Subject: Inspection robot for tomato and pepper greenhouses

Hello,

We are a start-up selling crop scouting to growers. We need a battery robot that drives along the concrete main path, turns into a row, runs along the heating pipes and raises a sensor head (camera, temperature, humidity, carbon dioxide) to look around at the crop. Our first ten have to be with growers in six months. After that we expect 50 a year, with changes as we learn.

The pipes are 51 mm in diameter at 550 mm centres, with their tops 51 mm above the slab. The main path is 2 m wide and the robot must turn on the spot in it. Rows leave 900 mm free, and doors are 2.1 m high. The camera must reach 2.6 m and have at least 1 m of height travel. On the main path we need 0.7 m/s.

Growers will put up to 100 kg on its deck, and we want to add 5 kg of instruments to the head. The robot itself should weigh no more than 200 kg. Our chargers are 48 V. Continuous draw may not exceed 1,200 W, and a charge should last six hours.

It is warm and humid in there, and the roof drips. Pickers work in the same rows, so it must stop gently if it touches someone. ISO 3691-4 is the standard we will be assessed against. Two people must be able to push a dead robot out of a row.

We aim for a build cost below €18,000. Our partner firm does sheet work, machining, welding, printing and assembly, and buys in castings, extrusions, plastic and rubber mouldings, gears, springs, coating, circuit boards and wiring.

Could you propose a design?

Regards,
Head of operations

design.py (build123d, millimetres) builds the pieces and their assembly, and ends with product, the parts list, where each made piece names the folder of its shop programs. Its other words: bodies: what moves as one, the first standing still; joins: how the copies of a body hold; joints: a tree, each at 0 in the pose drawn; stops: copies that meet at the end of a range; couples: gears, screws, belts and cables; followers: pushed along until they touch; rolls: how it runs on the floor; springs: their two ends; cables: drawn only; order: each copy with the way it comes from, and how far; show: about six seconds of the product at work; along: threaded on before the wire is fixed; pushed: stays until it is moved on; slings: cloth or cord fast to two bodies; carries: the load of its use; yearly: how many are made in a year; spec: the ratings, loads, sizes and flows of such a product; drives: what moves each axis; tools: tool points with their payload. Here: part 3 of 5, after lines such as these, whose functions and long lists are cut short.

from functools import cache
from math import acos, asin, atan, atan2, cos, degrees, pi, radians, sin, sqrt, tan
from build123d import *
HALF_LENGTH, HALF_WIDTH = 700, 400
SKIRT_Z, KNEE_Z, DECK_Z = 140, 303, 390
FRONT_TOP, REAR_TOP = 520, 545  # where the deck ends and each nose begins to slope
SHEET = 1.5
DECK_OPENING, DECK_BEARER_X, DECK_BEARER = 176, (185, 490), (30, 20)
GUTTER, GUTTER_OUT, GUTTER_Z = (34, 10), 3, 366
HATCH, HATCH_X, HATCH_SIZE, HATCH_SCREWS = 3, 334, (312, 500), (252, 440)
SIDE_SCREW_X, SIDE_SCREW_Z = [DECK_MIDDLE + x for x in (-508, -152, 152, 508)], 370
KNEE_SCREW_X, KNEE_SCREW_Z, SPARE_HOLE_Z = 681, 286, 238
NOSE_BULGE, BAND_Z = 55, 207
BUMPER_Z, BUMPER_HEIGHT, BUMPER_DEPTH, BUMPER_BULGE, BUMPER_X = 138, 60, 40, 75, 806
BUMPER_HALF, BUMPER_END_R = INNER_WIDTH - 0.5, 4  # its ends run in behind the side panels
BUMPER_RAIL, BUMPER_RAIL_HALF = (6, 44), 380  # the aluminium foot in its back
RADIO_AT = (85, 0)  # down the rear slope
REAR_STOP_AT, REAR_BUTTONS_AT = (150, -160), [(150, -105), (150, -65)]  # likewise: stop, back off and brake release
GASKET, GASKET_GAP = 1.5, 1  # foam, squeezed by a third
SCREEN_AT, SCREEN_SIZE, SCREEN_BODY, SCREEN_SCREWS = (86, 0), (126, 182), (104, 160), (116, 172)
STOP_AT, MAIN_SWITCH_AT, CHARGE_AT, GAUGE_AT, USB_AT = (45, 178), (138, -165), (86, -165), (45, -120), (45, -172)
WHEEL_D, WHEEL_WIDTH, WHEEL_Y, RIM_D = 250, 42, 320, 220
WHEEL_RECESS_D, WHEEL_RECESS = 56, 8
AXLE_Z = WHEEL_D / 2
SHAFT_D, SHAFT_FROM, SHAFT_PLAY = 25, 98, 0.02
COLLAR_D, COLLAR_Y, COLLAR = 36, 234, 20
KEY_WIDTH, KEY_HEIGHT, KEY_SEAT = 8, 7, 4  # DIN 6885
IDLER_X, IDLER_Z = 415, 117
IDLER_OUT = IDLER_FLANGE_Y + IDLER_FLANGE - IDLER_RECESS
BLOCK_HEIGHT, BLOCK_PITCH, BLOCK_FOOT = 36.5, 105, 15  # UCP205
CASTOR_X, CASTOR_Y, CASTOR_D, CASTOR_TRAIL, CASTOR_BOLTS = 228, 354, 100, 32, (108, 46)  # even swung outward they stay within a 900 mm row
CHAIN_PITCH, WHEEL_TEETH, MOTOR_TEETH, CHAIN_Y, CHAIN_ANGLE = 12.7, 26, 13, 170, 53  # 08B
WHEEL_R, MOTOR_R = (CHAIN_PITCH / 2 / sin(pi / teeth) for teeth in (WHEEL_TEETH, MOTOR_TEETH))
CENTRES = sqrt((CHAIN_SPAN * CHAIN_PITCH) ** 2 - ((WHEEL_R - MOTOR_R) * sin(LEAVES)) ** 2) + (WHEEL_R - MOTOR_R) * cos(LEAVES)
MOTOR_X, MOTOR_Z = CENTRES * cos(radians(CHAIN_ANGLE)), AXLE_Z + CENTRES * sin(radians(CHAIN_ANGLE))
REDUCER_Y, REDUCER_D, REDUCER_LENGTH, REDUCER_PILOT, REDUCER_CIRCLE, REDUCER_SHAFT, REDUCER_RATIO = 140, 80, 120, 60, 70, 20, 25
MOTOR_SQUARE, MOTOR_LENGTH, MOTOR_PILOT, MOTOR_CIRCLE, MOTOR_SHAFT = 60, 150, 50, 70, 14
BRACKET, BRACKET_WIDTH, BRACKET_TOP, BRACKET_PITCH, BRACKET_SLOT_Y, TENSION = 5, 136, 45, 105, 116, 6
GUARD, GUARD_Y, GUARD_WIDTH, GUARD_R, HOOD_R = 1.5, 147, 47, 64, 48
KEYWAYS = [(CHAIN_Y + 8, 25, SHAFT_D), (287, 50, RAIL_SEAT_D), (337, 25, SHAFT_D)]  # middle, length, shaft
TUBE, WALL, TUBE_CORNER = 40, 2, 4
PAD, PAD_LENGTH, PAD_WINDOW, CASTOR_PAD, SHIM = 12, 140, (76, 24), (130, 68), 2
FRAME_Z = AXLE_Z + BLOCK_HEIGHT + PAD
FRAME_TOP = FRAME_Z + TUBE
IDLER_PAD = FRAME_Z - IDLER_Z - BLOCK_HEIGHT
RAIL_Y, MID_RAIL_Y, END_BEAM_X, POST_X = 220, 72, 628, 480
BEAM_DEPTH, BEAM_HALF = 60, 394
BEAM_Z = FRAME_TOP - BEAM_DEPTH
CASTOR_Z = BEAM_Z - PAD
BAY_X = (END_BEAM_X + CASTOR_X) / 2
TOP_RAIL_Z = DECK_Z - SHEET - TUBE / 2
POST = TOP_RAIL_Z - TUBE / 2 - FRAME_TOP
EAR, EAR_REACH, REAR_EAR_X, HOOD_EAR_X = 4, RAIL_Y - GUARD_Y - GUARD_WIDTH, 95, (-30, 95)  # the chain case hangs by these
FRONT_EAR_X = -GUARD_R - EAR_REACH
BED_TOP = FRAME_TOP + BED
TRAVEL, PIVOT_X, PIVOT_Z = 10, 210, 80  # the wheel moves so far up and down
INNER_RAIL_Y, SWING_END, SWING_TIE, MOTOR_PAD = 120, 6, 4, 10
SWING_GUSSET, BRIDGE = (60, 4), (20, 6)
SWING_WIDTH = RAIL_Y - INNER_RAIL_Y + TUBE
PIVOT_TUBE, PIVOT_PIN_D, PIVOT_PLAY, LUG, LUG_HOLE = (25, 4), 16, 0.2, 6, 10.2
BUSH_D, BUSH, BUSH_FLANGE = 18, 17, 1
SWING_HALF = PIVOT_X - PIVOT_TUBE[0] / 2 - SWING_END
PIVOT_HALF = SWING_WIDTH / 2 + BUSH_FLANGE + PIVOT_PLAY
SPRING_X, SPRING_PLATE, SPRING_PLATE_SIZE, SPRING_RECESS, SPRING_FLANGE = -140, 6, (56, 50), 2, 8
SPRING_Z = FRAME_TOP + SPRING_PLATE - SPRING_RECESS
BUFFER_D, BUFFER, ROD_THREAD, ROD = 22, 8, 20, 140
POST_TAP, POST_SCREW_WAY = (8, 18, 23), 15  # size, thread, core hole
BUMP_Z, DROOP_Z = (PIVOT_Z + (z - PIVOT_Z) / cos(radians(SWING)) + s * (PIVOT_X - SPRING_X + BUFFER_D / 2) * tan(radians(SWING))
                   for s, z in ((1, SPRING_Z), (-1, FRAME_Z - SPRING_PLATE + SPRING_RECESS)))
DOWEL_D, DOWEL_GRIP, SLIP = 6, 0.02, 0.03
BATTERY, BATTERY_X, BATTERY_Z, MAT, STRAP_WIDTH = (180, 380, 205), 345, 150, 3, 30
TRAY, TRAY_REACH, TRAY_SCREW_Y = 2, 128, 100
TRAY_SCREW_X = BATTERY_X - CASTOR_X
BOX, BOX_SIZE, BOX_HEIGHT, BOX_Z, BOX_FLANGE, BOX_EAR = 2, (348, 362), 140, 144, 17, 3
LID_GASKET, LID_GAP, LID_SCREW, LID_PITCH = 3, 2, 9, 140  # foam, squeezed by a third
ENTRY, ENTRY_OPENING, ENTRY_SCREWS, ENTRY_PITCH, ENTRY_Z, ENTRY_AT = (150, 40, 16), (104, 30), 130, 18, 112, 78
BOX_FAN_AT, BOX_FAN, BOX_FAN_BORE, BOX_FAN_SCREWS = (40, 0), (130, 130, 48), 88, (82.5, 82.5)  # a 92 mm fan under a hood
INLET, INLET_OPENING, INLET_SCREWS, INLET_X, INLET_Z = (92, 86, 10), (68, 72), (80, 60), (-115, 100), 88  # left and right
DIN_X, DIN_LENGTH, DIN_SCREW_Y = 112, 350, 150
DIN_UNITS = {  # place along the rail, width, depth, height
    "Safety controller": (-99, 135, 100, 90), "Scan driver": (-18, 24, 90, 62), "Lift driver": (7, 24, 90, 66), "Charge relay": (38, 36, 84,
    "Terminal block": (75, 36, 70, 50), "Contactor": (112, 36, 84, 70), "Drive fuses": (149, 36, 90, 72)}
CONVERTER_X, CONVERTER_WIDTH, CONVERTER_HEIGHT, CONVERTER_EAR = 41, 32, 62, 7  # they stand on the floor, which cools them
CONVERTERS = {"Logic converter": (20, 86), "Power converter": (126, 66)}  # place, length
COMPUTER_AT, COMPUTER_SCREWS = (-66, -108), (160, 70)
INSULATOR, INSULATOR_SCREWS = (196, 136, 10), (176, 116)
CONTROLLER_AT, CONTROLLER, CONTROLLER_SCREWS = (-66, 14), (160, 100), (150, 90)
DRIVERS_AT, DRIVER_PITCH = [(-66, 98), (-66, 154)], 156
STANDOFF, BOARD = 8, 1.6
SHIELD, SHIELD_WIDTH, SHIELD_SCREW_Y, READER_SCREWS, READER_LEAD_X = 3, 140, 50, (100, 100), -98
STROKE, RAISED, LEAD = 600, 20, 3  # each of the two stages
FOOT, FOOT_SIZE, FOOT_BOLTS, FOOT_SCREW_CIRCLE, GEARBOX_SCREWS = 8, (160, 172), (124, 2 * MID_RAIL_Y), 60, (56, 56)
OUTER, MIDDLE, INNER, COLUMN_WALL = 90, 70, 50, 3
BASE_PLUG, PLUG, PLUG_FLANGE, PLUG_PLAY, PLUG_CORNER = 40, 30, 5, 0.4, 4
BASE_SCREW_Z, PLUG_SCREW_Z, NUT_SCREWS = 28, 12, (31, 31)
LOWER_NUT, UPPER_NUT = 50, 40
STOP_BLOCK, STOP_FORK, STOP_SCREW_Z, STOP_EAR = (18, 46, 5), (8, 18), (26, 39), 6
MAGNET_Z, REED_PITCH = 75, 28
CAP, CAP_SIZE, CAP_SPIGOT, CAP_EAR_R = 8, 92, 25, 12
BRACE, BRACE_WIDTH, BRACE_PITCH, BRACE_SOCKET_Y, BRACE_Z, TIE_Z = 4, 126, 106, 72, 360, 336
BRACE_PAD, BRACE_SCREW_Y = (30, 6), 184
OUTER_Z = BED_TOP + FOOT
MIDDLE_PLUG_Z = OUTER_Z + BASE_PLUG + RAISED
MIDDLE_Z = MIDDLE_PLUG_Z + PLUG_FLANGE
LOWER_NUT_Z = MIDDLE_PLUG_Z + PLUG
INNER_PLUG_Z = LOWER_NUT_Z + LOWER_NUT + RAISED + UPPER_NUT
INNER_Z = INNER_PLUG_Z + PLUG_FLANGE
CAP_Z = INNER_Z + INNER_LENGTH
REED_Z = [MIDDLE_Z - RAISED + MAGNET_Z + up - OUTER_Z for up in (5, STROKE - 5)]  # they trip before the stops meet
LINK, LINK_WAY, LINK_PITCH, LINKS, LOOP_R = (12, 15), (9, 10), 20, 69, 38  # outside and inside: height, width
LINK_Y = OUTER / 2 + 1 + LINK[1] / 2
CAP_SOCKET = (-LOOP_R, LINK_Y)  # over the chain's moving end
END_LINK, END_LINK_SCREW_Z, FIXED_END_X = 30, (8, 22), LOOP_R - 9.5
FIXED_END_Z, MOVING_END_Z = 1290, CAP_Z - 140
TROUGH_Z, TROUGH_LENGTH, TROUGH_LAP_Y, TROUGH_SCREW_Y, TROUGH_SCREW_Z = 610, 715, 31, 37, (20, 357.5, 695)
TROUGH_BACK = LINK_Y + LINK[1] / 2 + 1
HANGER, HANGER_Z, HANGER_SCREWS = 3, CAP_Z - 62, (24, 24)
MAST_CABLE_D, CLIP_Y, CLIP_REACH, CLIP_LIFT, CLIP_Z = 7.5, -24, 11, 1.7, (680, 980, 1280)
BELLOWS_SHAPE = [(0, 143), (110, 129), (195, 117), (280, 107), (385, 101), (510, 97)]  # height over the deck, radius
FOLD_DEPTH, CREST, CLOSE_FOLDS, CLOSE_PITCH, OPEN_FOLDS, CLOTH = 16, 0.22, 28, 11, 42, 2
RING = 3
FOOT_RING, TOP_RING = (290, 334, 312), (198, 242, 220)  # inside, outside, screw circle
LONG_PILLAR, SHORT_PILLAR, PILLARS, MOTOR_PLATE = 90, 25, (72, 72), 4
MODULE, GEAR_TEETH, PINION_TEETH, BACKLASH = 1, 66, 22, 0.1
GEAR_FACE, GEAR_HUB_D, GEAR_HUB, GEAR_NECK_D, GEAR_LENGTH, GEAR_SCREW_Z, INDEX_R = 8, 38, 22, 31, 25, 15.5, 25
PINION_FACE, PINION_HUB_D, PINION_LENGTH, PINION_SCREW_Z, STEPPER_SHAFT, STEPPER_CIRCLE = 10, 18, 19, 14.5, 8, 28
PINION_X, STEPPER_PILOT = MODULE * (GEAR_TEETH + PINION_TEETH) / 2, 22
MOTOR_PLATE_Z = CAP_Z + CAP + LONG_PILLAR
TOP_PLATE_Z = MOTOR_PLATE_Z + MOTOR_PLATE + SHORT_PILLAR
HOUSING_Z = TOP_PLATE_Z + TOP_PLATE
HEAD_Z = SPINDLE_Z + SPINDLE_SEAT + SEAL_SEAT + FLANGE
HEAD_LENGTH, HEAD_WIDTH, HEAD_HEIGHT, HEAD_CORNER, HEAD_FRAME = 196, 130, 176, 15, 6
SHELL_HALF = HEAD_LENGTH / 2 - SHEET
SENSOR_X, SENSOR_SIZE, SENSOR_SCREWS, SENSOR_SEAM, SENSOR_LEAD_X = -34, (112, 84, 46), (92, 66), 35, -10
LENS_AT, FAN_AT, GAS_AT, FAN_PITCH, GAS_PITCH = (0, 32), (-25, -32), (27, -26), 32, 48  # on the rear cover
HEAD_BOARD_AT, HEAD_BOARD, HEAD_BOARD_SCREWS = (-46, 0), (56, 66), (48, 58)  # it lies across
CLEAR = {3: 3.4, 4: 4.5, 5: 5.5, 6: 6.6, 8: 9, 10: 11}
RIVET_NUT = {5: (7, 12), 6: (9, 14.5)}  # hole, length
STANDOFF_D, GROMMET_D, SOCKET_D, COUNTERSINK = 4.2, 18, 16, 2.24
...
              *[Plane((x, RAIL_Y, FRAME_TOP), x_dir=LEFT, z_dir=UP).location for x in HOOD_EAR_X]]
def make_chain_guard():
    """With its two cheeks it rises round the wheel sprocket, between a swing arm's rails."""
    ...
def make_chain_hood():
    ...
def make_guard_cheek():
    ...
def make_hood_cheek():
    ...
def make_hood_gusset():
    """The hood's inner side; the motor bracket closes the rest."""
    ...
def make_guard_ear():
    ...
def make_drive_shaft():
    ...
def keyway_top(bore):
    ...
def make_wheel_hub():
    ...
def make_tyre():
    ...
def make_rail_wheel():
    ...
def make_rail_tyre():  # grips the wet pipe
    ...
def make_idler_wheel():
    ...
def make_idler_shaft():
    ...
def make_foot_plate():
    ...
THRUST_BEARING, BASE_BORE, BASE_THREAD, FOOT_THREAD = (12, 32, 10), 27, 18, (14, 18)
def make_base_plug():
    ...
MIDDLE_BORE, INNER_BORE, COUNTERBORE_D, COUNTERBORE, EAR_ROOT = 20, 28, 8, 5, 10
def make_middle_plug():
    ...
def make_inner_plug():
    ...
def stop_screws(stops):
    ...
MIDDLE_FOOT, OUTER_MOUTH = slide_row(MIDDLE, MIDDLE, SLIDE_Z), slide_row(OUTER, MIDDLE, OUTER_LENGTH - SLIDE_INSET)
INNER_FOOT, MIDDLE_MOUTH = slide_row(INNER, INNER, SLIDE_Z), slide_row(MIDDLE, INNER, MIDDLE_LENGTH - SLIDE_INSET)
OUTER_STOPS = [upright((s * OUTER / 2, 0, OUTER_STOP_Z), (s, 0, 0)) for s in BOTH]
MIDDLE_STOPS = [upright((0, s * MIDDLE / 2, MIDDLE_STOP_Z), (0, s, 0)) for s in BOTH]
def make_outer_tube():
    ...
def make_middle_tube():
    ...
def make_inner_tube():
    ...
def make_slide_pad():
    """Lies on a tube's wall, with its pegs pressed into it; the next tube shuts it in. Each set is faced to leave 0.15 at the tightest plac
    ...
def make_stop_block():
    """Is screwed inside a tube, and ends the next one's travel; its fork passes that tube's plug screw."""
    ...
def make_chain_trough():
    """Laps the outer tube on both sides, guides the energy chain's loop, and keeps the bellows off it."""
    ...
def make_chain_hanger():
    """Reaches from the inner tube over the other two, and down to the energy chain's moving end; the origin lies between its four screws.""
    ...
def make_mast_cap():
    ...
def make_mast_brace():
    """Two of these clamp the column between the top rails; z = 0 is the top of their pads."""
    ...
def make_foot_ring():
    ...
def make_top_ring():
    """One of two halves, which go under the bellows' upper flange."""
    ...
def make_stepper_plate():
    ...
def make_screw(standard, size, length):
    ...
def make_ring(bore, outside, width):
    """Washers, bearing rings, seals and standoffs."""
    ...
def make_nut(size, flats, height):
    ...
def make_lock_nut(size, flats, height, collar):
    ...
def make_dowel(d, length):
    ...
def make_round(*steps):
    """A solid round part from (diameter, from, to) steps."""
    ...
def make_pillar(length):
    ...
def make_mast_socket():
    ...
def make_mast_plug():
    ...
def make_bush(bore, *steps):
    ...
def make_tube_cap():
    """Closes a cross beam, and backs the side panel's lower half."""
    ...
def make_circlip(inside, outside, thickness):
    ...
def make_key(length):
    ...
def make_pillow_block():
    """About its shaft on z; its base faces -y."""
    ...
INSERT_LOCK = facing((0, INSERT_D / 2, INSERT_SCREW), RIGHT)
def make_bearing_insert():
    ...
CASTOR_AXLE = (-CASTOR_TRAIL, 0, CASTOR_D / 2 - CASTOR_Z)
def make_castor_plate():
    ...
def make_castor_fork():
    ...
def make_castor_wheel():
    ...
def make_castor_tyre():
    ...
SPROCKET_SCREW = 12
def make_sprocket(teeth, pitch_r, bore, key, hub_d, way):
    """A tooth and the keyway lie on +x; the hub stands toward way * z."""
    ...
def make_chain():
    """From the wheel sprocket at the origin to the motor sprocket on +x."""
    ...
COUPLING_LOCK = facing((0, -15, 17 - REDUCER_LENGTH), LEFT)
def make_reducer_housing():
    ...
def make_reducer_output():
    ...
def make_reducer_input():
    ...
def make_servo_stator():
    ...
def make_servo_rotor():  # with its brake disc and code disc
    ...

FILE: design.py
def make_rail_bar():
    half = degrees(asin(BUMPER_RAIL_HALF / BUMPER_R))
    with BuildPart() as bar:
        with BuildSketch(Plane.XZ.rotated((0, 0, -half))):
            with Locations((BUMPER_R, 0)):
                Rectangle(*BUMPER_RAIL, align=(Align.MIN, Align.CENTER))
        revolve(axis=Axis.Z, revolution_arc=2 * half)
    return bar.part


def make_bumper_rail():  # the screws end in it, so nothing hard stands in the rubber's stroke
    with BuildPart() as rail:
        add(make_rail_bar())
        drill([p * Pos(0, 0, -1) * FLIP for p in BUMPER_SCREWS], 5, BUMPER_RAIL[0] + 2)
        drill([BUMPER_LEAD * Pos(0, 0, -1) * FLIP], 9, BUMPER_RAIL[0] + 2)
    return rail.part


def make_bumper():
    half = degrees(asin(HALF_WIDTH / BUMPER_R))
    with BuildPart() as bumper:
        with BuildSketch(Plane.XZ.rotated((0, 0, -half))) as section:
            with Locations((BUMPER_R, -BUMPER_HEIGHT / 2)):
                Polygon((0, 0), (10, 0), (BUMPER_DEPTH, 3), (BUMPER_DEPTH, BUMPER_HEIGHT - 16), (BUMPER_DEPTH - 20, BUMPER_HEIGHT), (0, BUMPER_HEIGHT), align=None)
            fillet(section.vertices().filter_by(lambda v: v.X > BUMPER_R + 1), 12)
        revolve(axis=Axis.Z, revolution_arc=2 * half)
        for s in BOTH:
            split(bisect_by=Plane((0, s * BUMPER_HALF, 0), z_dir=(0, -s, 0)))
        fillet([edge for end in bumper.faces().filter_by(Plane.XZ) for edge in end.edges().sort_by(Axis.X)[1:]], BUMPER_END_R)
        add(make_rail_bar(), mode=Mode.SUBTRACT)
        with Locations(BUMPER_LEAD * Pos(0, 0, -6)):
            Cylinder(4, BUMPER_RAIL[0] + 7, align=STAND)  # its lead's moulded sleeve
    return bumper.part


# ---------------------------------------------------------------- bought: lift and scan

GEARBOX, WORM_AT = 46, (-24, -26)


def make_lift_gearmotor():
    with BuildPart() as case:
        with BuildSketch():
            RectangleRounded(72, 72, 6)
            with Locations(corners(GEARBOX_SCREWS)):
                Circle(CLEAR[6] / 2, mode=Mode.SUBTRACT)
        extrude(amount=-GEARBOX)
        with Locations(facing((0, *WORM_AT), AFT)):
            add(make_round((24, 35, 44), (50, 44, 150), (40, 150, 166)))
        add(make_round((18.1, -GEARBOX, 0), (44.2, -33.1, -18.9)), mode=Mode.SUBTRACT)
    return case.part


def make_worm_wheel():
    with BuildPart() as wheel:
        add(make_round((18, 2 - GEARBOX, -2), (44, -33, -19)))
        with BuildSketch():
            Circle(10.04 / 2)
            split(bisect_by=Plane.YZ.offset(4.02), keep=Keep.BOTTOM)
        extrude(amount=-GEARBOX, mode=Mode.SUBTRACT)
    return wheel.part


DRIVER_FLATS, NUT_BEARING, NUT_BEARING_Z, NUT_CLIP = 16, (25, 37, 7), 38, (39, 1.6)


def make_lead_screw():
    """z = 0 is the collar that stands on the bearing. A hexagon, pinned on its tip, slides in the hollow screw and turns it."""
    with BuildPart() as screw:
        add(make_round((14, 4, STROKE + 106), (17, 0, 4), (12, -17, 0), (10, -58, -17)))
        with BuildSketch(Plane.XY.offset(STROKE + 106)):
            RegularPolygon(DRIVER_FLATS / 2, 6, major_radius=False)
        extrude(amount=24)
        with Locations((6, 0, -58)):
            Box(4, 12, 39, align=STAND, mode=Mode.SUBTRACT)
    return screw.part


def make_lower_nut():
    """Its upper end is bored for the hollow screw's ball bearing, which a circlip keeps."""
    with BuildPart() as nut:
        Cylinder(27, LOWER_NUT, align=STAND)
        clip = NUT_BEARING_Z + NUT_BEARING[2]
        add(make_round((14.1, 0, 30), (33, 30, NUT_BEARING_Z), (NUT_BEARING[1], NUT_BEARING_Z, LOWER_NUT), (NUT_CLIP[0], clip, clip + NUT_CLIP[1])), mode=Mode.SUBTRACT)
        drill(level(corners(NUT_SCREWS), 0, DOWN), 4, 13)
    return nut.part


def make_nut_bearing():
    bore, outside, width = NUT_BEARING
    with BuildPart() as ring:
        add(make_ring(29.6, outside, width))
        add(make_round((33.1, 1.95, width - 1.95)), mode=Mode.SUBTRACT)
    return ring.part, make_bush(bore, (28.8, 0, width), (33, 2, width - 2))


def make_hollow_screw():  # with the collar and the retaining ring that hold its bearing
    top = NUT_BEARING_Z + NUT_BEARING[2]
    with BuildPart() as screw:
        add(make_round((NUT_BEARING[0], 32, top), (28, NUT_BEARING_Z - 1.2, NUT_BEARING_Z), (28, top, top + 3), (26, top + 3, STROKE + 100)))
        with BuildSketch():
            RegularPolygon(DRIVER_FLATS / 2 + 0.05, 6, major_radius=False)
        extrude(amount=STROKE + 100, mode=Mode.SUBTRACT)
    return screw.part


def make_upper_nut():
    with BuildPart() as nut:
        add(make_round((42, -UPPER_NUT, -12), (54, -12, 0)))
        Hole(26.1 / 2)
        drill(level(corners(NUT_SCREWS), 0), 4, 12)
    return nut.part


def make_reed_switch():
    with BuildPart() as switch:
        Box(8, REED_PITCH + 10, 14, align=(Align.MAX, Align.CENTER, Align.CENTER))
        drill([facing((0, s * REED_PITCH / 2, 0), AFT) for s in BOTH], CLEAR[3], 8)
    return switch.part


def make_chain_end(side, inner, back, holes, depth):  # it clamps the cable
    with BuildPart() as end:
        with Locations((side * (inner + LOOP_R + LINK[0] / 2) / 2, LINK_Y - LINK[1] / 2, 0)):
            Box(LOOP_R + LINK[0] / 2 - inner, back - LINK_Y + LINK[1] / 2, END_LINK, align=(Align.CENTER, Align.MIN, Align.MIN))
        drill(level([(side * LOOP_R, LINK_Y)], END_LINK), MAST_CABLE_D + 0.4, END_LINK)
        drill(holes, 3, depth)
    return end.part


def make_fixed_chain_end():
    return make_chain_end(1, FIXED_END_X - 4.5, TROUGH_BACK, FIXED_END_SCREWS, 8)


def make_moving_chain_end():
    return make_chain_end(-1, INNER / 2 + HANGER, LINK_Y + LINK[1] / 2, MOVING_END_SCREWS, 7)


def make_cable_clip():
    """The origin lies under its screw; the cable runs along y."""
    with BuildPart() as clip:
        with Locations((-5, 0, 0)):
            Box(CLIP_REACH + 5, 10, 1.5, align=(Align.MIN, Align.CENTER, Align.MIN))
        with Locations(facing((CLIP_REACH, 0, MAST_CABLE_D / 2 + CLIP_LIFT), RIGHT)):
            Cylinder(MAST_CABLE_D / 2 + 1.4, 10)
            Cylinder(MAST_CABLE_D / 2 + 0.1, 10, mode=Mode.SUBTRACT)
        drill(level([(0, 0)], 1.5), CLEAR[3], 1.5)
    return clip.part


def bellows_radius(z):
    for (z0, r0), (z1, r1) in zip(BELLOWS_SHAPE, BELLOWS_SHAPE[1:]):
        if z <= z1:
            return r0 + (r1 - r0) * (z - z0) / (z1 - z0)
    return BELLOWS_SHAPE[-1][1]


def make_bellows():
    height = TOP_PLATE_Z - DECK_Z
    stack = SHEET + CLOSE_FOLDS * CLOSE_PITCH
    crests = [SHEET + k * CLOSE_PITCH for k in range(CLOSE_FOLDS)] + [stack + (height - SHEET - stack) * k / OPEN_FOLDS for k in range(OPEN_FOLDS + 1)]
    outside = [(2 * bellows_radius(crests[0]), crests[0])]
    for low, high in zip(crests, crests[1:]):  # each crest is a wire ring in its hem
        hem, d = CREST * (high - low) / 2, 2 * bellows_radius(high)
        outside += [(outside[-1][0], low + hem), (d - 2 * FOLD_DEPTH, (low + high) / 2), (d, high - hem)]
    outside.append((outside[-1][0], crests[-1]))
    inside = [(d - 2 * CLOTH, z) for d, z in reversed(outside)]
    with BuildPart() as bellows:
        revolve(turned((inside[-1][0], 0), (FOOT_RING[1], 0), (FOOT_RING[1], SHEET), *outside, (TOP_RING[1], height - SHEET), (TOP_RING[1], height),
                       (inside[0][0], height), *inside), Axis.Z)
        drill(level(on_circle(FOOT_RING[2], start=0), SHEET) + level(on_circle(TOP_RING[2]), height), CLEAR[5], SHEET)
    return bellows.part


def make_stepper():  # with its planetary gearbox
    with BuildPart() as case:
        add(make_round((STEPPER_PILOT, 0, 2), (36, -40, 0)))
        with BuildSketch(Plane.XY.offset(-40)) as body:
            Rectangle(42, 42)
            chamfer(body.vertices(), 4)
        extrude(amount=-40)
        with Locations((0, 23, -73)):
            Box(16, 6, 10)
        add(make_round((STEPPER_SHAFT + 0.1, -20, 2), (24.2, -30.1, -19.9)), mode=Mode.SUBTRACT)
        drill(level(on_circle(STEPPER_CIRCLE), 0), 3, 8)
    return case.part


def make_stepper_shaft():
    with BuildPart() as shaft:
        add(make_round((24, -30, -20), (STEPPER_SHAFT, -20, 26)))
        with Locations((STEPPER_SHAFT / 2, 0, 10)):
            Box(2, STEPPER_SHAFT, 16, align=STAND, mode=Mode.SUBTRACT)
    return shaft.part


# ---------------------------------------------------------------- bought: electrical units

def make_case(size, corner=3, holes=(), d=0, depth=0):
    """A unit's case, standing on z = 0, with the holes in its back."""
    with BuildPart() as case:
        with BuildSketch():
            RectangleRounded(*size[:2], corner)
        extrude(amount=size[2])
        if holes:
            drill(level(holes, 0, DOWN), d, depth)
    return case.part


def add_sockets(points, z, size=(12, 16, 6)):
    with Locations(*level(points, z)):
        Box(*size, align=STAND)


BATTERY_SOCKET_AT, BATTERY_SOCKET = (-BATTERY[0] / 2 - 12, 50, 165), (24, 50, 36)


def make_battery():
    """With two handles, the cap of its fuse between them, and a shrouded socket for the plug."""
    with BuildPart() as battery:
        add(make_case(BATTERY, 8))
        handles = [(0, s * 150) for s in BOTH]
        add_sockets(handles, BATTERY[2], (130, 16, 28))
        with Locations(*level(handles, BATTERY[2])):
            Box(106, 16, 21, align=STAND, mode=Mode.SUBTRACT)
        add_sockets([(0, 0)], BATTERY[2], (60, 34, 12))
        with Locations(BATTERY_SOCKET_AT):
            Box(*BATTERY_SOCKET)
    return battery.part

def make_cable_entry():
    """A split frame, so that leads pass with their plugs on."""
    with BuildPart() as entry:
        add(make_case(ENTRY, 5, ENTRY_HOLES, 4, 11))
        drill(level(ENTRY_WAYS, ENTRY[2]), 8.5, ENTRY[2])
    return entry.part


def make_din_rail():  # TS35 x 7.5
    with BuildPart() as rail:
        with BuildSketch(Plane.XZ):
            half = [(13.5, 0), (13.5, 6.5), (17.5, 6.5), (17.5, 7.5), (12.5, 7.5), (12.5, 1)]
            Polygon(*half, *[(-x, z) for x, z in reversed(half)], align=None)
        extrude(amount=DIN_LENGTH / 2, both=True)
        drill(level([(0, s * DIN_SCREW_Y) for s in BOTH], 1), 5.2, 1)
    return rail.part


def make_din_unit(width, depth, height, tiers=1):
    """Its clips hook under the rail's lips; it has a row of terminals on each shoulder, and with two tiers another pair on top."""
    with BuildPart() as unit:
        with BuildSketch(Plane.XZ):
            half = [(17, 6.5), (17, 6), (18.5, 3), (depth / 2, 3), (depth / 2, height - 16), (depth / 2 - 16, height - 16), (depth / 2 - 16, height)]
            Polygon(*half, *[(-x, z) for x, z in reversed(half)], align=None)
            with Locations((0, 7)):
                Rectangle(35, 1, mode=Mode.SUBTRACT)
        extrude(amount=width / 2, both=True)
        for tier in range(tiers):
            add_sockets([(s * (depth / 2 - 7 - 16 * tier), 0) for s in BOTH], height - 16 + 16 * tier, (10, width - 4, 6))
    return unit.part


def make_converter(length):  # its input and its output terminals stand at opposite ends
    with BuildPart() as converter:
        add(make_case((CONVERTER_WIDTH, length + 4 * CONVERTER_EAR, 3), 3, [(0, s * (length / 2 + CONVERTER_EAR)) for s in BOTH], CLEAR[4], 3))
        Box(CONVERTER_WIDTH, length, CONVERTER_HEIGHT, align=STAND)
        add_sockets([(0, s * (length / 2 - 8)) for s in BOTH], CONVERTER_HEIGHT, (CONVERTER_WIDTH - 4, 10, 6))
    return converter.part


def make_box_fan():
    """Draws the air up through the lid, and blows it out under the skirt of its hood."""
    length, width, height = BOX_FAN
    with BuildPart() as fan:
        add(make_case((100, 100, 28), 6, corners(BOX_FAN_SCREWS), 4, 11))
        Hole(BOX_FAN_BORE / 2)
        with Locations((0, 0, 2)):
            Cylinder(17, 24, align=STAND)
        with PolarLocations(30, 7), Locations(Pos(0, 0, 14) * Rot(40, 0, 0)):
            Box(30, 22, 1.5)
        add_sockets(corners(BOX_FAN_SCREWS), 28, (10, 10, height - 30))
        with Locations((0, 0, height)):
            Box(length, width, 2, align=HANG)
        with BuildSketch(Plane.XY.offset(height - 2)):
            Rectangle(length, width)
            Rectangle(length - 4, width - 4, mode=Mode.SUBTRACT)
        extrude(amount=16 - height)
    return fan.part


def make_air_inlet():
    with BuildPart() as inlet:
        add(make_case(INLET, 4, corners(INLET_SCREWS), 4, 8.5))
        Box(*INLET_OPENING, INLET[2] - 2, align=STAND, mode=Mode.SUBTRACT)
        with GridLocations(0, 9, 1, 8):
            Box(INLET_OPENING[0], 6.5, INLET[2], align=STAND, mode=Mode.SUBTRACT)
    return inlet.part


DRIVER_HEIGHT, DRIVER_SOCKETS = 76, (-54, -27, 0, 27, 54)  # bus, safe stop, encoder, motor, supply


def make_servo_driver():
    with BuildPart() as driver:
        add(make_case((DRIVER_PITCH + 14, 36, 3), 3, [(s * DRIVER_PITCH / 2, 0) for s in BOTH], CLEAR[4], 3))
        Box(140, 36, DRIVER_HEIGHT, align=STAND)
        with Locations((0, 18, 10)), GridLocations(10, 0, 13, 1):
            Box(6, 16, DRIVER_HEIGHT, align=STAND, mode=Mode.SUBTRACT)
        add_sockets([(x, -6) for x in DRIVER_SOCKETS], DRIVER_HEIGHT, (22, 12, 6))
    return driver.part


COMPUTER_HEIGHT, COMPUTER_SOCKETS = 52, range(-63, 64, 18)


def make_computer():
    with BuildPart() as computer:
        add(make_case((COMPUTER_SCREWS[0] + 14, 96, 3), 4, corners(COMPUTER_SCREWS), CLEAR[4], 3))
        add(make_case((144, 120, COMPUTER_HEIGHT), 4))
        with Locations((0, -14, COMPUTER_HEIGHT - 10)), GridLocations(0, 9, 1, 9):
            Box(150, 5, 10, align=STAND, mode=Mode.SUBTRACT)
        add_sockets([(x, 44) for x in COMPUTER_SOCKETS], COMPUTER_HEIGHT, (15, 14, 6))
    return computer.part


def make_lit_unit(size, pitch, lens=0):
    """A guidance camera or a fill light; its socket passes through the plate behind it."""
    with BuildPart() as unit:
        add(make_case(size, 3, [(0, s * pitch / 2) for s in BOTH], 3, 8))
        Cylinder(6, 8, align=HANG)
        if lens:
            Cylinder(lens / 2, size[2] + 12, align=STAND)
    return unit.part


def make_touch_screen():
    with BuildPart() as screen:
        add(make_case((*SCREEN_SIZE, 6), 4, corners(SCREEN_SCREWS), 3, 5.2))
        with BuildSketch():
            RectangleRounded(*SCREEN_BODY, 2)
        extrude(amount=-34)
        with Locations((0, 0, 5)):
            Box(88, 154, 1, align=STAND, mode=Mode.SUBTRACT)
        add_sockets([(-30, 40)], -40)
    return screen.part


BARREL = 34


def make_panel_device(face, length=BARREL):
    """A face on a 22 mm threaded barrel, which ends in its terminals."""
    with BuildPart() as device:
        add(face)
        add(make_round((22, -14, 0), (19, -length, -14)))
    return device.part


def make_push_button():
    return make_panel_device(make_round((30, 0, 3), (22, 3, 4.5)))


def make_stop_head():
    with BuildPart() as head:
        revolve(turned((0, 0), (32, 0), (35, 16), (45, 18), (45, 23), (34, 27), (0, 28)), Axis.Z)
    return head.part


def make_main_switch():
    with BuildPart() as body:
        add(make_case((68, 46, 25), 16))
        fillet(body.edges().group_by(Axis.Z)[-1], 6)
    return make_panel_device(body.part)


def make_radio():
    with BuildPart() as dome:
        Cylinder(40, 22, align=STAND)
        fillet(dome.edges().group_by(Axis.Z)[-1], 10)
    return make_panel_device(dome.part)


SENSOR_PROBE_Z = 27


def make_climate_sensor():
    with BuildPart() as case:
        with BuildSketch():
            RectangleRounded(*SENSOR_SIZE[:2], 8)
        extrude(amount=SENSOR_SIZE[2], taper=4)
        fillet(case.edges().group_by(Axis.Z)[-1], 4)
        with BuildSketch(Plane.XY.offset(SENSOR_SEAM)):  # the seam of its lid
            Rectangle(*SENSOR_SIZE[:2])
            RectangleRounded(SENSOR_SIZE[0] - 7, SENSOR_SIZE[1] - 7, 4.5, mode=Mode.SUBTRACT)
        extrude(amount=0.8, mode=Mode.SUBTRACT)
        drill([facing((SENSOR_SIZE[0] / 2, 0, SENSOR_PROBE_Z), AFT)], 12, 10)
        with Locations(*level(corners(SENSOR_SCREWS), SENSOR_SIZE[2])):
            CounterBoreHole(CLEAR[4] / 2, 4, SENSOR_SIZE[2] - 6)
    return case.part


def make_climate_probe():
    """A ribbed guard on a gland."""
    with BuildPart() as probe:
        add(make_round((12, -10, 0), (20, 0, 14), (15, 14, 88), *[(17.5, z, z + 4) for z in range(21, 85, 7)]))
    return probe.part


def make_head_camera():
    with BuildPart() as camera:
        add(make_case((46, 42, 62), 4, [(s * 18, 0) for s in BOTH], 3, 9))
        Cylinder(12, 6, align=HANG)
        add_sockets([(0, 0)], 62)
    return camera.part


def make_fan():
    with BuildPart() as fan:
        add(make_case((40, 40, 10), 3, corners((FAN_PITCH, FAN_PITCH)), 3, 10))
        Hole(19)
        Cylinder(9, 10, align=STAND)
        with PolarLocations(14, 7), Locations(Pos(0, 0, 5) * Rot(35, 0, 0)):
            Box(11.5, 8, 1)
    return fan.part


# ---------------------------------------------------------------- places

SCREWS = {
    "Bearing bolt": ("ISO4017", 10, 30), "Wheel bolt": ("ISO4762", 10, 25), "Castor bolt": ("ISO4017", 8, 16), "Bracket screw": ("ISO4762", 8, 16),
    "Reducer screw": ("ISO4762", 6, 16), "Motor screw": ("ISO4762", 5, 16), "Sprocket screw": ("ISO4026", 6, 8), "Guard screw": ("ISO7380", 5, 12),
    "Shield screw": ("ISO7380", 5, 12), "Reader screw": ("ISO7380", 4, 10), "Tray screw": ("ISO7380", 5, 12), "Rail screw": ("ISO7380", 4, 6),
    "Driver screw": ("ISO7380", 4, 8), "Insulator screw": ("ISO4762", 4, 16), "Computer screw": ("ISO7380", 4, 12), "Board screw": ("ISO7380", 3, 6),
    "Guide screw": ("ISO7380", 5, 12), "Camera screw": ("ISO7380", 3, 8), "Arm screw": ("ISO7380", 6, 16), "Bumper screw": ("ISO7380", 5, 8),
    "Deck screw": ("ISO7380", 5, 16), "Nose screw": ("ISO7380", 5, 12), "Side screw": ("ISO7380", 6, 10), "Screen screw": ("ISO7380", 3, 6),
    "Foot bolt": ("ISO4762", 8, 16), "Foot screw": ("ISO10642", 6, 20), "Gearbox screw": ("ISO4762", 6, 70), "Column screw": ("ISO7380", 6, 12), "Plug screw": ("ISO4762", 4, 10),
    "Nut screw": ("ISO4762", 4, 35), "Reed screw": ("ISO7380", 3, 12), "Brace screw": ("ISO4762", 6, 12), "Ring screw": ("ISO7380", 5, 10),
    "Stepper screw": ("ISO7380", 3, 8), "Housing screw": ("ISO4762", 6, 40), "Gear screw": ("ISO4026", 5, 6), "Pinion screw": ("ISO4026", 4, 5),
    "Tie bolt": ("ISO4762", 6, 110), "Insert screw": ("ISO4026", 6, 5), "Coupling screw": ("ISO4026", 6, 8),
    "Head screw": ("ISO7380", 4, 6), "Cover screw": ("ISO7380", 4, 8), "Sensor screw": ("ISO4762", 4, 12), "Device screw": ("ISO7380", 3, 8),
    "Pivot screw": ("ISO4762", 10, 25), "Lid screw": ("ISO7380", 4, 10), "Entry screw": ("ISO7380", 4, 10), "Vent screw": ("ISO7380", 4, 10),
    "Post screw": ("ISO4762", POST_TAP[0], 16), "Stop screw": ("ISO7380", 6, 8), "Trough screw": ("ISO7380", 3, 6), "Link screw": ("ISO7380", 3, 8)}

SIDES = ENDS = [HALF_TURN, Location()]  # left and right, or front and rear
ACROSS = Rot(-90, 0, 0)  # a wheel's z points outward
CHAIN_LINE = [side * Pos(0, 0, AXLE_Z) * Rot(0, -CHAIN_ANGLE, 0) * ACROSS for side in SIDES]
SHAFTS = [line * Rot(0, 0, 1.5 * 360 / WHEEL_TEETH) for line in CHAIN_LINE]
WHEELS = [shaft * Pos(0, 0, WHEEL_Y) for shaft in SHAFTS]
WHEEL_SPROCKETS = [shaft * Pos(0, 0, CHAIN_Y) for shaft in SHAFTS]
MOTOR_SPROCKETS = [line * Pos(CENTRES, 0, CHAIN_Y) * Rot(0, 0, 180 / MOTOR_TEETH) for line in CHAIN_LINE]
REDUCERS = [side * Pos(MOTOR_X, REDUCER_Y, MOTOR_Z) * ACROSS for side in SIDES]
MOTORS = [reducer * Pos(0, 0, -REDUCER_LENGTH) for reducer in REDUCERS]
BRACKETS = [side * Pos(MOTOR_X, 0, FRAME_TOP + MOTOR_PAD) for side in SIDES]
CHAIN_CASES = [side * Pos(0, GUARD_Y + GUARD_WIDTH / 2, 0) for side in SIDES]
CHEEKS = [upright((0, GUARD_Y + y, 0), LEFT) for y in (GUARD, GUARD_WIDTH)]
SWING_RAILS = [Pos(0, s * y, FRAME_Z + TUBE / 2) for s in BOTH for y in (INNER_RAIL_Y, RAIL_Y)]
PIVOTS = [Pos(PIVOT_X, 0, PIVOT_Z) * side * Pos(0, CHAIN_Y, 0) * ACROSS for side in SIDES]
PIVOT_ENDS = [pivot * facing((0, 0, 0), (0, 0, s)) for pivot in PIVOTS for s in BOTH]
PIVOT_LUGS = [upright((PIVOT_X, s * (CHAIN_Y + k * (PIVOT_HALF + LUG / 2)) + LUG / 2, PIVOT_Z), LEFT) for s in BOTH for k in BOTH]
SPRINGS = [Pos(SPRING_X, s * RAIL_Y, 0) for s in BOTH]
IDLERS = [Pos(s * IDLER_X, 0, IDLER_Z) * side * ACROSS for s in BOTH for side in SIDES]
BLOCKS = [side * Pos(0, y, AXLE_Z) * ACROSS for side in SIDES for y in (INNER_RAIL_Y, RAIL_Y)] + [idler * Pos(0, 0, RAIL_Y) for idler in IDLERS]
BLOCK_BOLTS = [block * facing((s * BLOCK_PITCH / 2, BLOCK_FOOT - BLOCK_HEIGHT, 0), RIGHT) for block in BLOCKS for s in BOTH]
SHAFT_ENDS = [wheel * Pos(0, 0, WHEEL_WIDTH - WHEEL_RECESS) for wheel in WHEELS] + [idler * Pos(0, 0, IDLER_OUT) for idler in IDLERS]
CASTOR_PLACES = corners((2 * CASTOR_X, 2 * CASTOR_Y))
CASTORS = [Pos(x, y, CASTOR_Z) for x, y in CASTOR_PLACES]
TOPS = (FRONT_TOP, REAR_TOP)
NOSES = [end * nose(top) for end, top in zip(ENDS, TOPS)]
PANEL = NOSES[0] * Pos(0, 0, GASKET_GAP + SHEET)
BANDS = [end * Pos(BAND_CENTRE, 0, BAND_Z) for end in ENDS]
BUMPER_MIDDLE = BUMPER_Z + BUMPER_HEIGHT / 2
BUMPERS = [end * Pos(BUMPER_CENTRE, 0, BUMPER_MIDDLE) for end in ENDS]
UNDER_ENDS = [end * Pos(END_BEAM_X, 0, FRAME_Z) for end in ENDS]
GUIDES = [under * GUIDE for under in UNDER_ENDS]
FRONT_BAY, REAR_BAY = Pos(-BAY_X, 0, BOX_Z), Pos(BATTERY_X, 0, BATTERY_Z)
BOX_EARS = [Pos(-BAY_X, 0, FRAME_TOP) * end * Pos(BOX_SIZE[0] / 2, 0, 0) for end in ENDS]
HATCHES = [end * Pos(HATCH_X, 0, DECK_Z) for end in ENDS]
COMPUTER_PLACE = FRONT_BAY * Pos(*COMPUTER_AT, INSULATOR[2])
CONTROLLER_PLACE = FRONT_BAY * Pos(*CONTROLLER_AT, STANDOFF - BOX)
READER_PLACE = Pos(0, 0, BEAM_Z - SHIELD) * FLIP
OUTER_PLACE, MIDDLE_PLACE, INNER_PLACE = (Pos(0, 0, z) for z in (OUTER_Z, MIDDLE_Z, INNER_Z))
TIE_BOLTS = [facing((s * BRACE_PITCH / 2, OUTER / 2 + BRACE, TIE_Z), RIGHT) for s in BOTH]
CROSS_BEAMS = [Pos(s * CASTOR_X, 0, BEAM_Z + BEAM_DEPTH / 2) for s in BOTH]
END_BEAMS = [Pos(s * END_BEAM_X, 0, FRAME_Z + TUBE / 2) for s in BOTH]
STUBS = [end * Pos(END_BEAM_X, s * RAIL_Y, FRAME_Z + TUBE / 2) for end in ENDS for s in BOTH]
TRAY_BEARER = Pos(BATTERY_X + TRAY_SCREW_X, 0, FRAME_TOP - DECK_BEARER[1] / 2)
TOP_RAILS = [Pos(0, s * RAIL_Y, TOP_RAIL_Z) for s in BOTH]
FRONT_BEARERS = [NOSES[0] * Pos(mitre(FRONT_TOP), -s * RAIL_Y, -SHEET - TUBE / 2) for s in BOTH]
REAR_BEARERS = [NOSES[1] * Pos(mitre(REAR_TOP), s * RAIL_Y, -SHEET - TUBE / 2) for s in BOTH]
NUTTED_TUBES = [("Cross beam", CROSS_BEAMS, CROSS_BEAM_NUTS), ("End beam", END_BEAMS, END_BEAM_NUTS), ("Top rail", TOP_RAILS, TOP_RAIL_NUTS),
                ("Front bearer", FRONT_BEARERS, BEARER_NUTS[FRONT_TOP]), ("Rear bearer", REAR_BEARERS, BEARER_NUTS[REAR_TOP]),
                ("Bumper stub", STUBS, STUB_NUTS), ("Tray bearer", [TRAY_BEARER], TRAY_BEARER_NUTS)]
FRAME_NUTS = {size: [(f"{name}-{k}", tube * place) for name, tubes, nuts in NUTTED_TUBES for k, tube in enumerate(tubes, 1) for place in nuts.get(size, [])] for size in RIVET_NUT}
FRAME_NUTS[5] += [(f"Swing rail-{k}", SWING_RAILS[k - 1] * side * place) for k, side in zip((2, 4), SIDES) for place in SWING_RAIL_NUTS[5]]
BRACES = [side * Pos(0, 0, BRACE_Z) for side in SIDES]
MAST_SOCKETS = [Pos(0, BRACE_SOCKET_Y, BRACE_Z + BRACE), Pos(*CAP_SOCKET, CAP_Z) * FLIP]
STRAPS = [Pos(BATTERY_X, s * TRAY_SCREW_Y, FRAME_TOP + TRAY) for s in BOTH]
RADIO_PLACE = NOSES[1] * Pos(RADIO_AT)
STOP_PLACES = [PANEL * Pos(STOP_AT), NOSES[1] * Pos(REAR_STOP_AT)]
LID_PLACE = FRONT_BAY * Pos(0, 0, BOX_HEIGHT + LID_GAP)
FIXED_END, MOVING_END = Pos(0, 0, FIXED_END_Z), Pos(0, 0, MOVING_END_Z)
GEAR_Z = HOUSING_Z - GEAR_LENGTH
PINION_PLACE = Pos(PINION_X, 0, GEAR_Z - 1) * Rot(0, 0, 180 / PINION_TEETH)
HEAD = Pos(0, 0, HEAD_Z)
HEAD_ENDS = [Plane((s * SHELL_HALF, 0, HEAD_Z + HEAD_HEIGHT / 2), x_dir=(0, s, 0), z_dir=(s, 0, 0)).location for s in BOTH]
HEAD_BOARD_PLACE = HEAD * Pos(*HEAD_BOARD_AT, STANDOFF) * Rot(0, 0, -90)
SENSOR_PLACE = HEAD * Pos(SENSOR_X, 0, HEAD_HEIGHT + GASKET_GAP)
INSIDE_COVER = Rot(0, 180, 0)


def each(bases, places):
    return [base * place for base in bases for place in places]


def put_at(places, piece):
    return [place * piece for place in places]


def screws(name, places):
    return put_at(places, make_screw(*SCREWS[name]))


def inward(places, depth):
    return [place * Pos(0, 0, -depth) * FLIP for place in places]


def rivet_nuts(size):
    return put_at([place * FLIP for _, place in FRAME_NUTS[size]], make_ring(size, *RIVET_NUT[size]))


def din_place(name):
    return FRONT_BAY * Pos(DIN_X, DIN_UNITS[name][0], 0)


def din_unit(name, tiers=1):
    return din_place(name) * make_din_unit(*DIN_UNITS[name][1:], tiers)


def converter_place(name):
    return FRONT_BAY * Pos(CONVERTER_X, CONVERTERS[name][0], 0)


def converter(name):
    return converter_place(name) * make_converter(CONVERTERS[name][1])


SIDE_SCREWS = [facing((x, s * HALF_WIDTH, z), (0, s, 0)) for s in BOTH
               for x, z in [(x, SIDE_SCREW_Z) for x in SIDE_SCREW_X] + [(k * KNEE_SCREW_X, KNEE_SCREW_Z) for k in BOTH]]
SLIDE_PADS = (each([OUTER_PLACE], inward(OUTER_MOUTH, COLUMN_WALL)) + each([MIDDLE_PLACE], MIDDLE_FOOT + inward(MIDDLE_MOUTH, COLUMN_WALL))
              + each([INNER_PLACE], INNER_FOOT))
STOP_BLOCKS = each([OUTER_PLACE], OUTER_STOPS) + each([MIDDLE_PLACE], MIDDLE_STOPS)
INLET_PLACES = each([FRONT_BAY], INLETS)
ENTRY_PLACES = each([FRONT_BAY], ENTRIES.values())

if __name__ == "__main__":
    assembly = Compound(children=[
        *put_at(CROSS_BEAMS, make_cross_beam()),  # Cross beam
        *put_at(END_BEAMS, make_end_beam()),  # End beam
        *put_at([Pos(0, s * MID_RAIL_Y, FRAME_Z + TUBE / 2) for s in BOTH], make_mid_rail()),  # Mid rail
        *put_at([Pos(x, y, FRAME_Z + TUBE / 2) for x, y in corners((2 * BAY_X, 2 * RAIL_Y))], make_end_rail()),  # End rail
        *put_at([Pos(x, y, FRAME_TOP + POST / 2) * Rot(0, 90, 0) for along in (CASTOR_X, POST_X) for x, y in corners((2 * along, 2 * RAIL_Y))], make_post()),  # Post
        *put_at(TOP_RAILS, make_top_rail()),  # Top rail
        *put_at(FRONT_BEARERS, make_front_bearer()),  # Front bearer
        *put_at(REAR_BEARERS, make_rear_bearer()),  # Rear bearer
        *put_at(each(ENDS, [Pos(x, 0, DECK_Z - SHEET - DECK_BEARER[1] / 2) for x in DECK_BEARER_X]), make_deck_bearer()),  # Deck bearer
        TRAY_BEARER * make_tray_bearer(),  # Tray bearer-1
        *put_at(STUBS, make_bumper_stub()),  # Bumper stub
        *put_at([Pos(s * (top + GUTTER_OUT), 0, GUTTER_Z) for s, top in zip(BOTH, TOPS)], make_gutter()),  # Gutter
        *put_at([Pos(x + s * BLOCK_PITCH / 2, y, FRAME_Z - IDLER_PAD) for x, y in corners((2 * IDLER_X, 2 * RAIL_Y)) for s in BOTH], make_idler_pad()),  # Idler pad
        *put_at(each(CASTORS, [Pos(0, 0, SHIM)]), make_castor_pad()),  # Castor pad
        Pos(0, 0, FRAME_TOP) * make_bed_plate(),  # Bed plate-1
        *put_at(each(BRACES, [Pos(0, 0, -BRACE_PAD[1])]), make_brace_pad()),  # Brace pad
        *put_at(PIVOT_LUGS, make_pivot_lug()),  # Pivot lug
        *rivet_nuts(5),  # Rivet nut
        *rivet_nuts(6),  # Large rivet nut
        *put_at(each(CROSS_BEAMS, each(SIDES, [Pos(0, BEAM_HALF, 0) * ACROSS])), make_tube_cap()),  # Tube cap

        *put_at(SWING_RAILS, make_swing_rail()),  # Swing rail
        *put_at(each(SWING_RAILS, [Pos(0, 0, -TUBE / 2 - PAD)]), make_drive_pad()),  # Drive pad
        *put_at([upright((SWING_HALF, s * CHAIN_Y, PIVOT_Z), AFT) for s in BOTH], make_swing_end()),  # Swing end
        *put_at([upright((-SWING_HALF, s * CHAIN_Y, FRAME_Z + TUBE / 2), FORE) for s in BOTH], make_swing_tie()),  # Swing tie
        *put_at(each(SWING_RAILS, [upright((SWING_HALF, SWING_GUSSET[1] / 2, -TUBE / 2), LEFT)]), make_swing_gusset()),  # Swing gusset
        *put_at(each(SIDES, [Pos(FRONT_EAR_X, CHAIN_Y, FRAME_TOP)]), make_guard_bridge()),  # Guard bridge
        *put_at(PIVOTS, make_pivot_tube()),  # Pivot tube
        *put_at(each(SPRINGS, [Pos(0, 0, FRAME_TOP), Pos(0, 0, FRAME_Z) * FLIP]), make_spring_plate()),  # Spring plate
        *put_at(each(SIDES, [Pos(MOTOR_X, BRACKET_SLOT_Y, FRAME_TOP)]), make_motor_pad()),  # Motor pad
        *put_at(each(PIVOT_ENDS, [Pos(0, 0, SWING_WIDTH / 2)]), make_bush(PIVOT_PIN_D + 0.05, (BUSH_D + 0.04, BUSH_FLANGE - BUSH, 0), (24, 0, BUSH_FLANGE))),  # Pivot bush
        *put_at(PIVOTS, make_pivot_pin()),  # Pivot pin
        *screws("Pivot screw", each(PIVOT_ENDS, [Pos(0, 0, PIVOT_HALF + LUG)])),  # Pivot screw
        SPRINGS[0] * Pos(0, 0, SPRING_Z) * make_short_wheel_spring(),  # Short wheel spring-1
        SPRINGS[1] * Pos(0, 0, SPRING_Z) * make_wheel_spring(),  # Wheel spring-1
        *put_at(each(SPRINGS, [Pos(0, 0, BUMP_Z + BUFFER)]), make_spring_post()),  # Spring post
        *screws("Post screw", each(SPRINGS, [Pos(0, 0, TOP_RAIL_Z - TUBE / 2 + WALL)])),  # Post screw
        *put_at(each(SPRINGS, [Pos(0, 0, BUMP_Z), Pos(0, 0, DROOP_Z - BUFFER)]), make_buffer()),  # Buffer
        *put_at(each(SPRINGS, [Pos(0, 0, BUMP_Z + BUFFER + ROD_THREAD)]), make_round((10, -ROD, 0))),  # Stop rod
        *put_at(each(SPRINGS, [Pos(0, 0, DROOP_Z - BUFFER) * FLIP]), make_ring(10.5, 20, 2)),  # Stop washer
        *put_at(each(SPRINGS, [Pos(0, 0, DROOP_Z - BUFFER - 2) * FLIP]), make_lock_nut(10, 16, 8.4, 3)),  # Stop nut
        *put_at(each(SWING_RAILS, [Pos(0, 0, -TUBE / 2 - 20)]), make_dowel(DOWEL_D, 20)),  # Block dowel

        *put_at(BLOCKS, make_pillow_block()),  # Pillow block
        *put_at(BLOCKS, make_bearing_insert()),  # Bearing insert
        *screws("Insert screw", each(BLOCKS, [INSERT_LOCK])),  # Insert screw
        *put_at(BLOCK_BOLTS, make_ring(10.5, 20, 2)),  # Bearing washer
        *screws("Bearing bolt", each(BLOCK_BOLTS, [Pos(0, 0, 2)])),  # Bearing bolt
        *put_at(SHAFTS, make_drive_shaft()),  # Drive shaft
        *put_at(each(SHAFTS, [Pos(KEYWAYS[0][2] / 2 - KEY_SEAT, 0, KEYWAYS[0][0])]), make_key(KEYWAYS[0][1])),  # Sprocket key
        *put_at(each(SHAFTS, [Pos(KEYWAYS[1][2] / 2 - KEY_SEAT, 0, KEYWAYS[1][0])]), make_key(KEYWAYS[1][1])),  # Rail wheel key
        *put_at(each(SHAFTS, [Pos(KEYWAYS[2][2] / 2 - KEY_SEAT, 0, KEYWAYS[2][0])]), make_key(KEYWAYS[2][1])),  # Road wheel key
        *put_at(each(SHAFTS, [Pos(0, 0, COLLAR_Y + COLLAR)]), make_rail_wheel()),  # Rail wheel
        *put_at(each(SHAFTS, [Pos(0, 0, COLLAR_Y + COLLAR + 1)]), make_rail_tyre()),  # Rail tyre
        *put_at(WHEELS, make_wheel_hub()),  # Wheel hub
        *put_at(WHEELS, make_tyre()),  # Tyre
        *put_at(IDLERS[1::2], make_idler_shaft()),  # Idler shaft
        *put_at(IDLERS, make_idler_wheel()),  # Idler wheel
        *put_at(SHAFT_ENDS, make_ring(11, 34, 3)),  # End washer
        *screws("Wheel bolt", each(SHAFT_ENDS, [Pos(0, 0, 3)])),  # Wheel bolt
        *put_at(CASTORS, make_castor_shim()),  # Castor shim
        *put_at(CASTORS, make_castor_plate()),  # Castor plate
        *put_at(CASTORS, make_castor_fork()),  # Castor fork
        *put_at(each(CASTORS, [facing(CASTOR_AXLE, RIGHT)]), make_castor_wheel()),  # Castor wheel
        *put_at(each(CASTORS, [facing(CASTOR_AXLE, RIGHT)]), make_castor_tyre()),  # Castor tyre
        *screws("Castor bolt", each(CASTORS, level(corners(CASTOR_BOLTS), -4, DOWN))),  # Castor bolt

        *put_at(BRACKETS, make_motor_bracket()),  # Motor bracket
        *put_at(each(BRACKETS, level(BRACKET_SLOTS, BRACKET)), make_ring(8.4, 16, 1.6)),  # Bracket washer
        *screws("Bracket screw", each(BRACKETS, level(BRACKET_SLOTS, BRACKET + 1.6))),  # Bracket screw
        *put_at(REDUCERS, make_reducer_housing()),  # Reducer housing
        *put_at(each(MOTOR_SPROCKETS, [Pos(0, 0, REDUCER_Y - CHAIN_Y)]), make_reducer_output()),  # Reducer output
        *put_at(REDUCERS, make_reducer_input()),  # Reducer input
        *screws("Coupling screw", each(REDUCERS, [COUPLING_LOCK])),  # Coupling screw
        *screws("Reducer screw", each(REDUCERS, level(on_circle(REDUCER_CIRCLE), BRACKET))),  # Reducer screw
        *put_at(MOTORS, make_servo_stator()),  # Servo stator
        *put_at(MOTORS, make_servo_rotor()),  # Servo rotor
        *screws("Motor screw", each(MOTORS, level(on_circle(MOTOR_CIRCLE), -8, DOWN))),  # Motor screw
        *put_at(WHEEL_SPROCKETS, make_sprocket(WHEEL_TEETH, WHEEL_R, SHAFT_D, (KEY_WIDTH, keyway_top(SHAFT_D)), 50, 1)),  # Wheel sprocket
        *put_at(MOTOR_SPROCKETS, make_sprocket(MOTOR_TEETH, MOTOR_R, REDUCER_SHAFT, (6, 12.8), 37, -1)),  # Motor sprocket

        *screws("Sprocket screw", each(WHEEL_SPROCKETS, [facing((0, SHAFT_D / 2 + 8, SPROCKET_SCREW), RIGHT)])
                + each(MOTOR_SPROCKETS, [facing((0, REDUCER_SHAFT / 2 + 8, -SPROCKET_SCREW), RIGHT)])),  # Sprocket screw
        *put_at(each(CHAIN_LINE, [Pos(0, 0, CHAIN_Y)]), make_chain()),  # Chain
        *put_at(CHAIN_CASES, make_chain_guard()),  # Chain guard
        *put_at(each(SIDES, CHEEKS), make_guard_cheek()),  # Guard cheek
        *put_at(CHAIN_CASES, make_chain_hood()),  # Chain hood
        *put_at(each(SIDES, CHEEKS[:1]), make_hood_gusset()),  # Hood gusset
        *put_at(each(SIDES, CHEEKS[1:]), make_hood_cheek()),  # Hood cheek
        *put_at(each(SIDES, GUARD_EARS), make_guard_ear()),  # Guard ear
        *screws("Guard screw", each(each(SIDES, GUARD_EARS), [Pos(0, 0, EAR)])),  # Guard screw

        Pos(0, 0, BED_TOP) * make_foot_plate(),  # Foot plate-1
        *screws("Foot bolt", level(corners(FOOT_BOLTS), OUTER_Z)),  # Foot bolt
        *screws("Foot screw", level(FOOT_SCREWS, BED_TOP, DOWN)),  # Foot screw
        OUTER_PLACE * make_base_plug(),  # Base plug-1
        OUTER_PLACE * make_ring(20.4, *THRUST_BEARING[1:]),  # Screw bearing outer ring-1
        OUTER_PLACE * make_ring(THRUST_BEARING[0], 18.4, THRUST_BEARING[2]),  # Screw bearing inner ring-1
        OUTER_PLACE * FLIP * make_nut(12, 18, 6),  # Bearing nut-1
        Pos(0, 0, BED_TOP) * make_lift_gearmotor(),  # Lift gearmotor-1
        Pos(0, 0, BED_TOP) * make_worm_wheel(),  # Lift gearmotor output-1
        *screws("Gearbox screw", level(corners(GEARBOX_SCREWS), BED_TOP - GEARBOX, DOWN)),  # Gearbox screw
        OUTER_PLACE * Pos(0, 0, THRUST_BEARING[2]) * make_lead_screw(),  # Lead screw-1
        Pos(0, 0, LOWER_NUT_Z) * make_lower_nut(),  # Lower lead nut-1
        Pos(0, 0, LOWER_NUT_Z) * make_hollow_screw(),  # Hollow lead screw-1
        Pos(0, 0, LOWER_NUT_Z + NUT_BEARING_Z) * make_nut_bearing()[0],  # Nut bearing outer ring-1
        Pos(0, 0, LOWER_NUT_Z + NUT_BEARING_Z) * make_nut_bearing()[1],  # Nut bearing inner ring-1
        Pos(0, 0, LOWER_NUT_Z + NUT_BEARING_Z + NUT_BEARING[2]) * make_circlip(32.6, NUT_CLIP[0], 1.5),  # Nut circlip-1
        Pos(0, 0, INNER_PLUG_Z) * make_upper_nut(),  # Upper lead nut-1
        Pos(0, 0, MIDDLE_PLUG_Z) * make_middle_plug(),  # Middle plug-1
        Pos(0, 0, INNER_PLUG_Z) * make_inner_plug(),  # Inner plug-1
        *screws("Nut screw", level(corners(NUT_SCREWS), MIDDLE_PLUG_Z + COUNTERBORE, DOWN) + level(corners(NUT_SCREWS), INNER_PLUG_Z + PLUG - COUNTERBORE)),  # Nut screw
        OUTER_PLACE * make_outer_tube(),  # Outer tube-1
        MIDDLE_PLACE * make_middle_tube(),  # Middle tube-1
        INNER_PLACE * make_inner_tube(),  # Inner tube-1
        *put_at(SLIDE_PADS, make_slide_pad()),  # Slide pad
        *put_at(each(STOP_BLOCKS, [Pos(0, 0, -COLUMN_WALL - STOP_BLOCK[2])]), make_stop_block()),  # Stop block
        *screws("Stop screw", stop_screws(STOP_BLOCKS)),  # Stop screw
        *screws("Column screw", round_tube(OUTER, OUTER_Z + BASE_SCREW_Z)),  # Column screw
        *screws("Plug screw", round_tube(MIDDLE, MIDDLE_Z + PLUG_SCREW_Z) + round_tube(INNER, INNER_Z + PLUG_SCREW_Z) + round_tube(INNER, CAP_Z - PLUG_SCREW_Z)),  # Plug screw
        facing((COLUMN_WALL - MIDDLE / 2, 0, MIDDLE_Z + MAGNET_Z), FORE) * make_round((10, 0, 3)),  # Limit magnet-1
        *put_at([Pos(-OUTER / 2, 0, OUTER_Z + z) for z in REED_Z], make_reed_switch()),  # Limit switch
        *screws("Reed screw", each([OUTER_PLACE * Pos(-8, 0, 0)], REED_SCREWS)),  # Reed screw
        *put_at(BRACES, make_mast_brace()),  # Mast brace
        *put_at(each(BRACES, level(BRACE_SLOTS, BRACE)), make_ring(6.4, 12, 1.6)),  # Brace washer
        *screws("Brace screw", each(BRACES, level(BRACE_SLOTS, BRACE + 1.6))),  # Brace screw
        *screws("Tie bolt", TIE_BOLTS),  # Tie bolt
        *put_at(inward(TIE_BOLTS, OUTER + 2 * BRACE), make_lock_nut(6, 10, 5.2, 1.8)),  # Tie nut
        *put_at(MAST_SOCKETS, make_mast_socket()),  # Mast socket
        *put_at(MAST_SOCKETS, make_mast_plug()),  # Mast plug
        MAST_SOCKETS[0] * Pos(0, 0, -BRACE) * FLIP * make_nut(SOCKET_D, 19, 4),  # Socket nut-1
        Pos(0, 0, CAP_Z) * make_mast_cap(),  # Mast cap-1
        Pos(0, 0, TROUGH_Z) * make_chain_trough(),  # Chain trough-1
        upright((-INNER / 2 - HANGER, 0, HANGER_Z), AFT) * make_chain_hanger(),  # Chain hanger-1
        FIXED_END * make_fixed_chain_end(),  # Fixed chain end-1
        MOVING_END * make_moving_chain_end(),  # Moving chain end-1
        *put_at([upright(place.position, AFT) for place in CLIP_SCREWS], make_cable_clip()),  # Cable clip
        *screws("Trough screw", each(TROUGH_SCREWS + CLIP_SCREWS, [Pos(0, 0, SHEET)]) + each(HANGER_HOLES, [Pos(0, 0, HANGER)])),  # Trough screw
        *screws("Link screw", each(each([FIXED_END], FIXED_END_SCREWS), [Pos(0, 0, SHEET)]) + each(each([MOVING_END], MOVING_END_SCREWS), [Pos(0, 0, HANGER)])),  # Link screw
        Pos(0, 0, DECK_Z) * make_bellows(),  # Bellows-1
        Pos(0, 0, DECK_Z + SHEET) * Rot(0, 0, 45) * make_foot_ring(),  # Foot ring-1
        *put_at(each(SIDES, [Pos(0, 0, TOP_PLATE_Z - SHEET - RING)]), make_top_ring()),  # Top ring
        *screws("Ring screw", level(on_circle(FOOT_RING[2], start=0), DECK_Z + SHEET + RING) + level(on_circle(TOP_RING[2]), TOP_PLATE_Z - SHEET - RING, DOWN)),  # Ring screw

        *put_at(level(corners(PILLARS), CAP_Z + CAP), make_pillar(LONG_PILLAR)),  # Long pillar
        Pos(0, 0, MOTOR_PLATE_Z) * make_stepper_plate(),  # Stepper plate-1
        *put_at(level(corners(PILLARS), MOTOR_PLATE_Z + MOTOR_PLATE), make_pillar(SHORT_PILLAR)),  # Short pillar
        Pos(PINION_X, 0, MOTOR_PLATE_Z) * make_stepper(),  # Scan motor-1
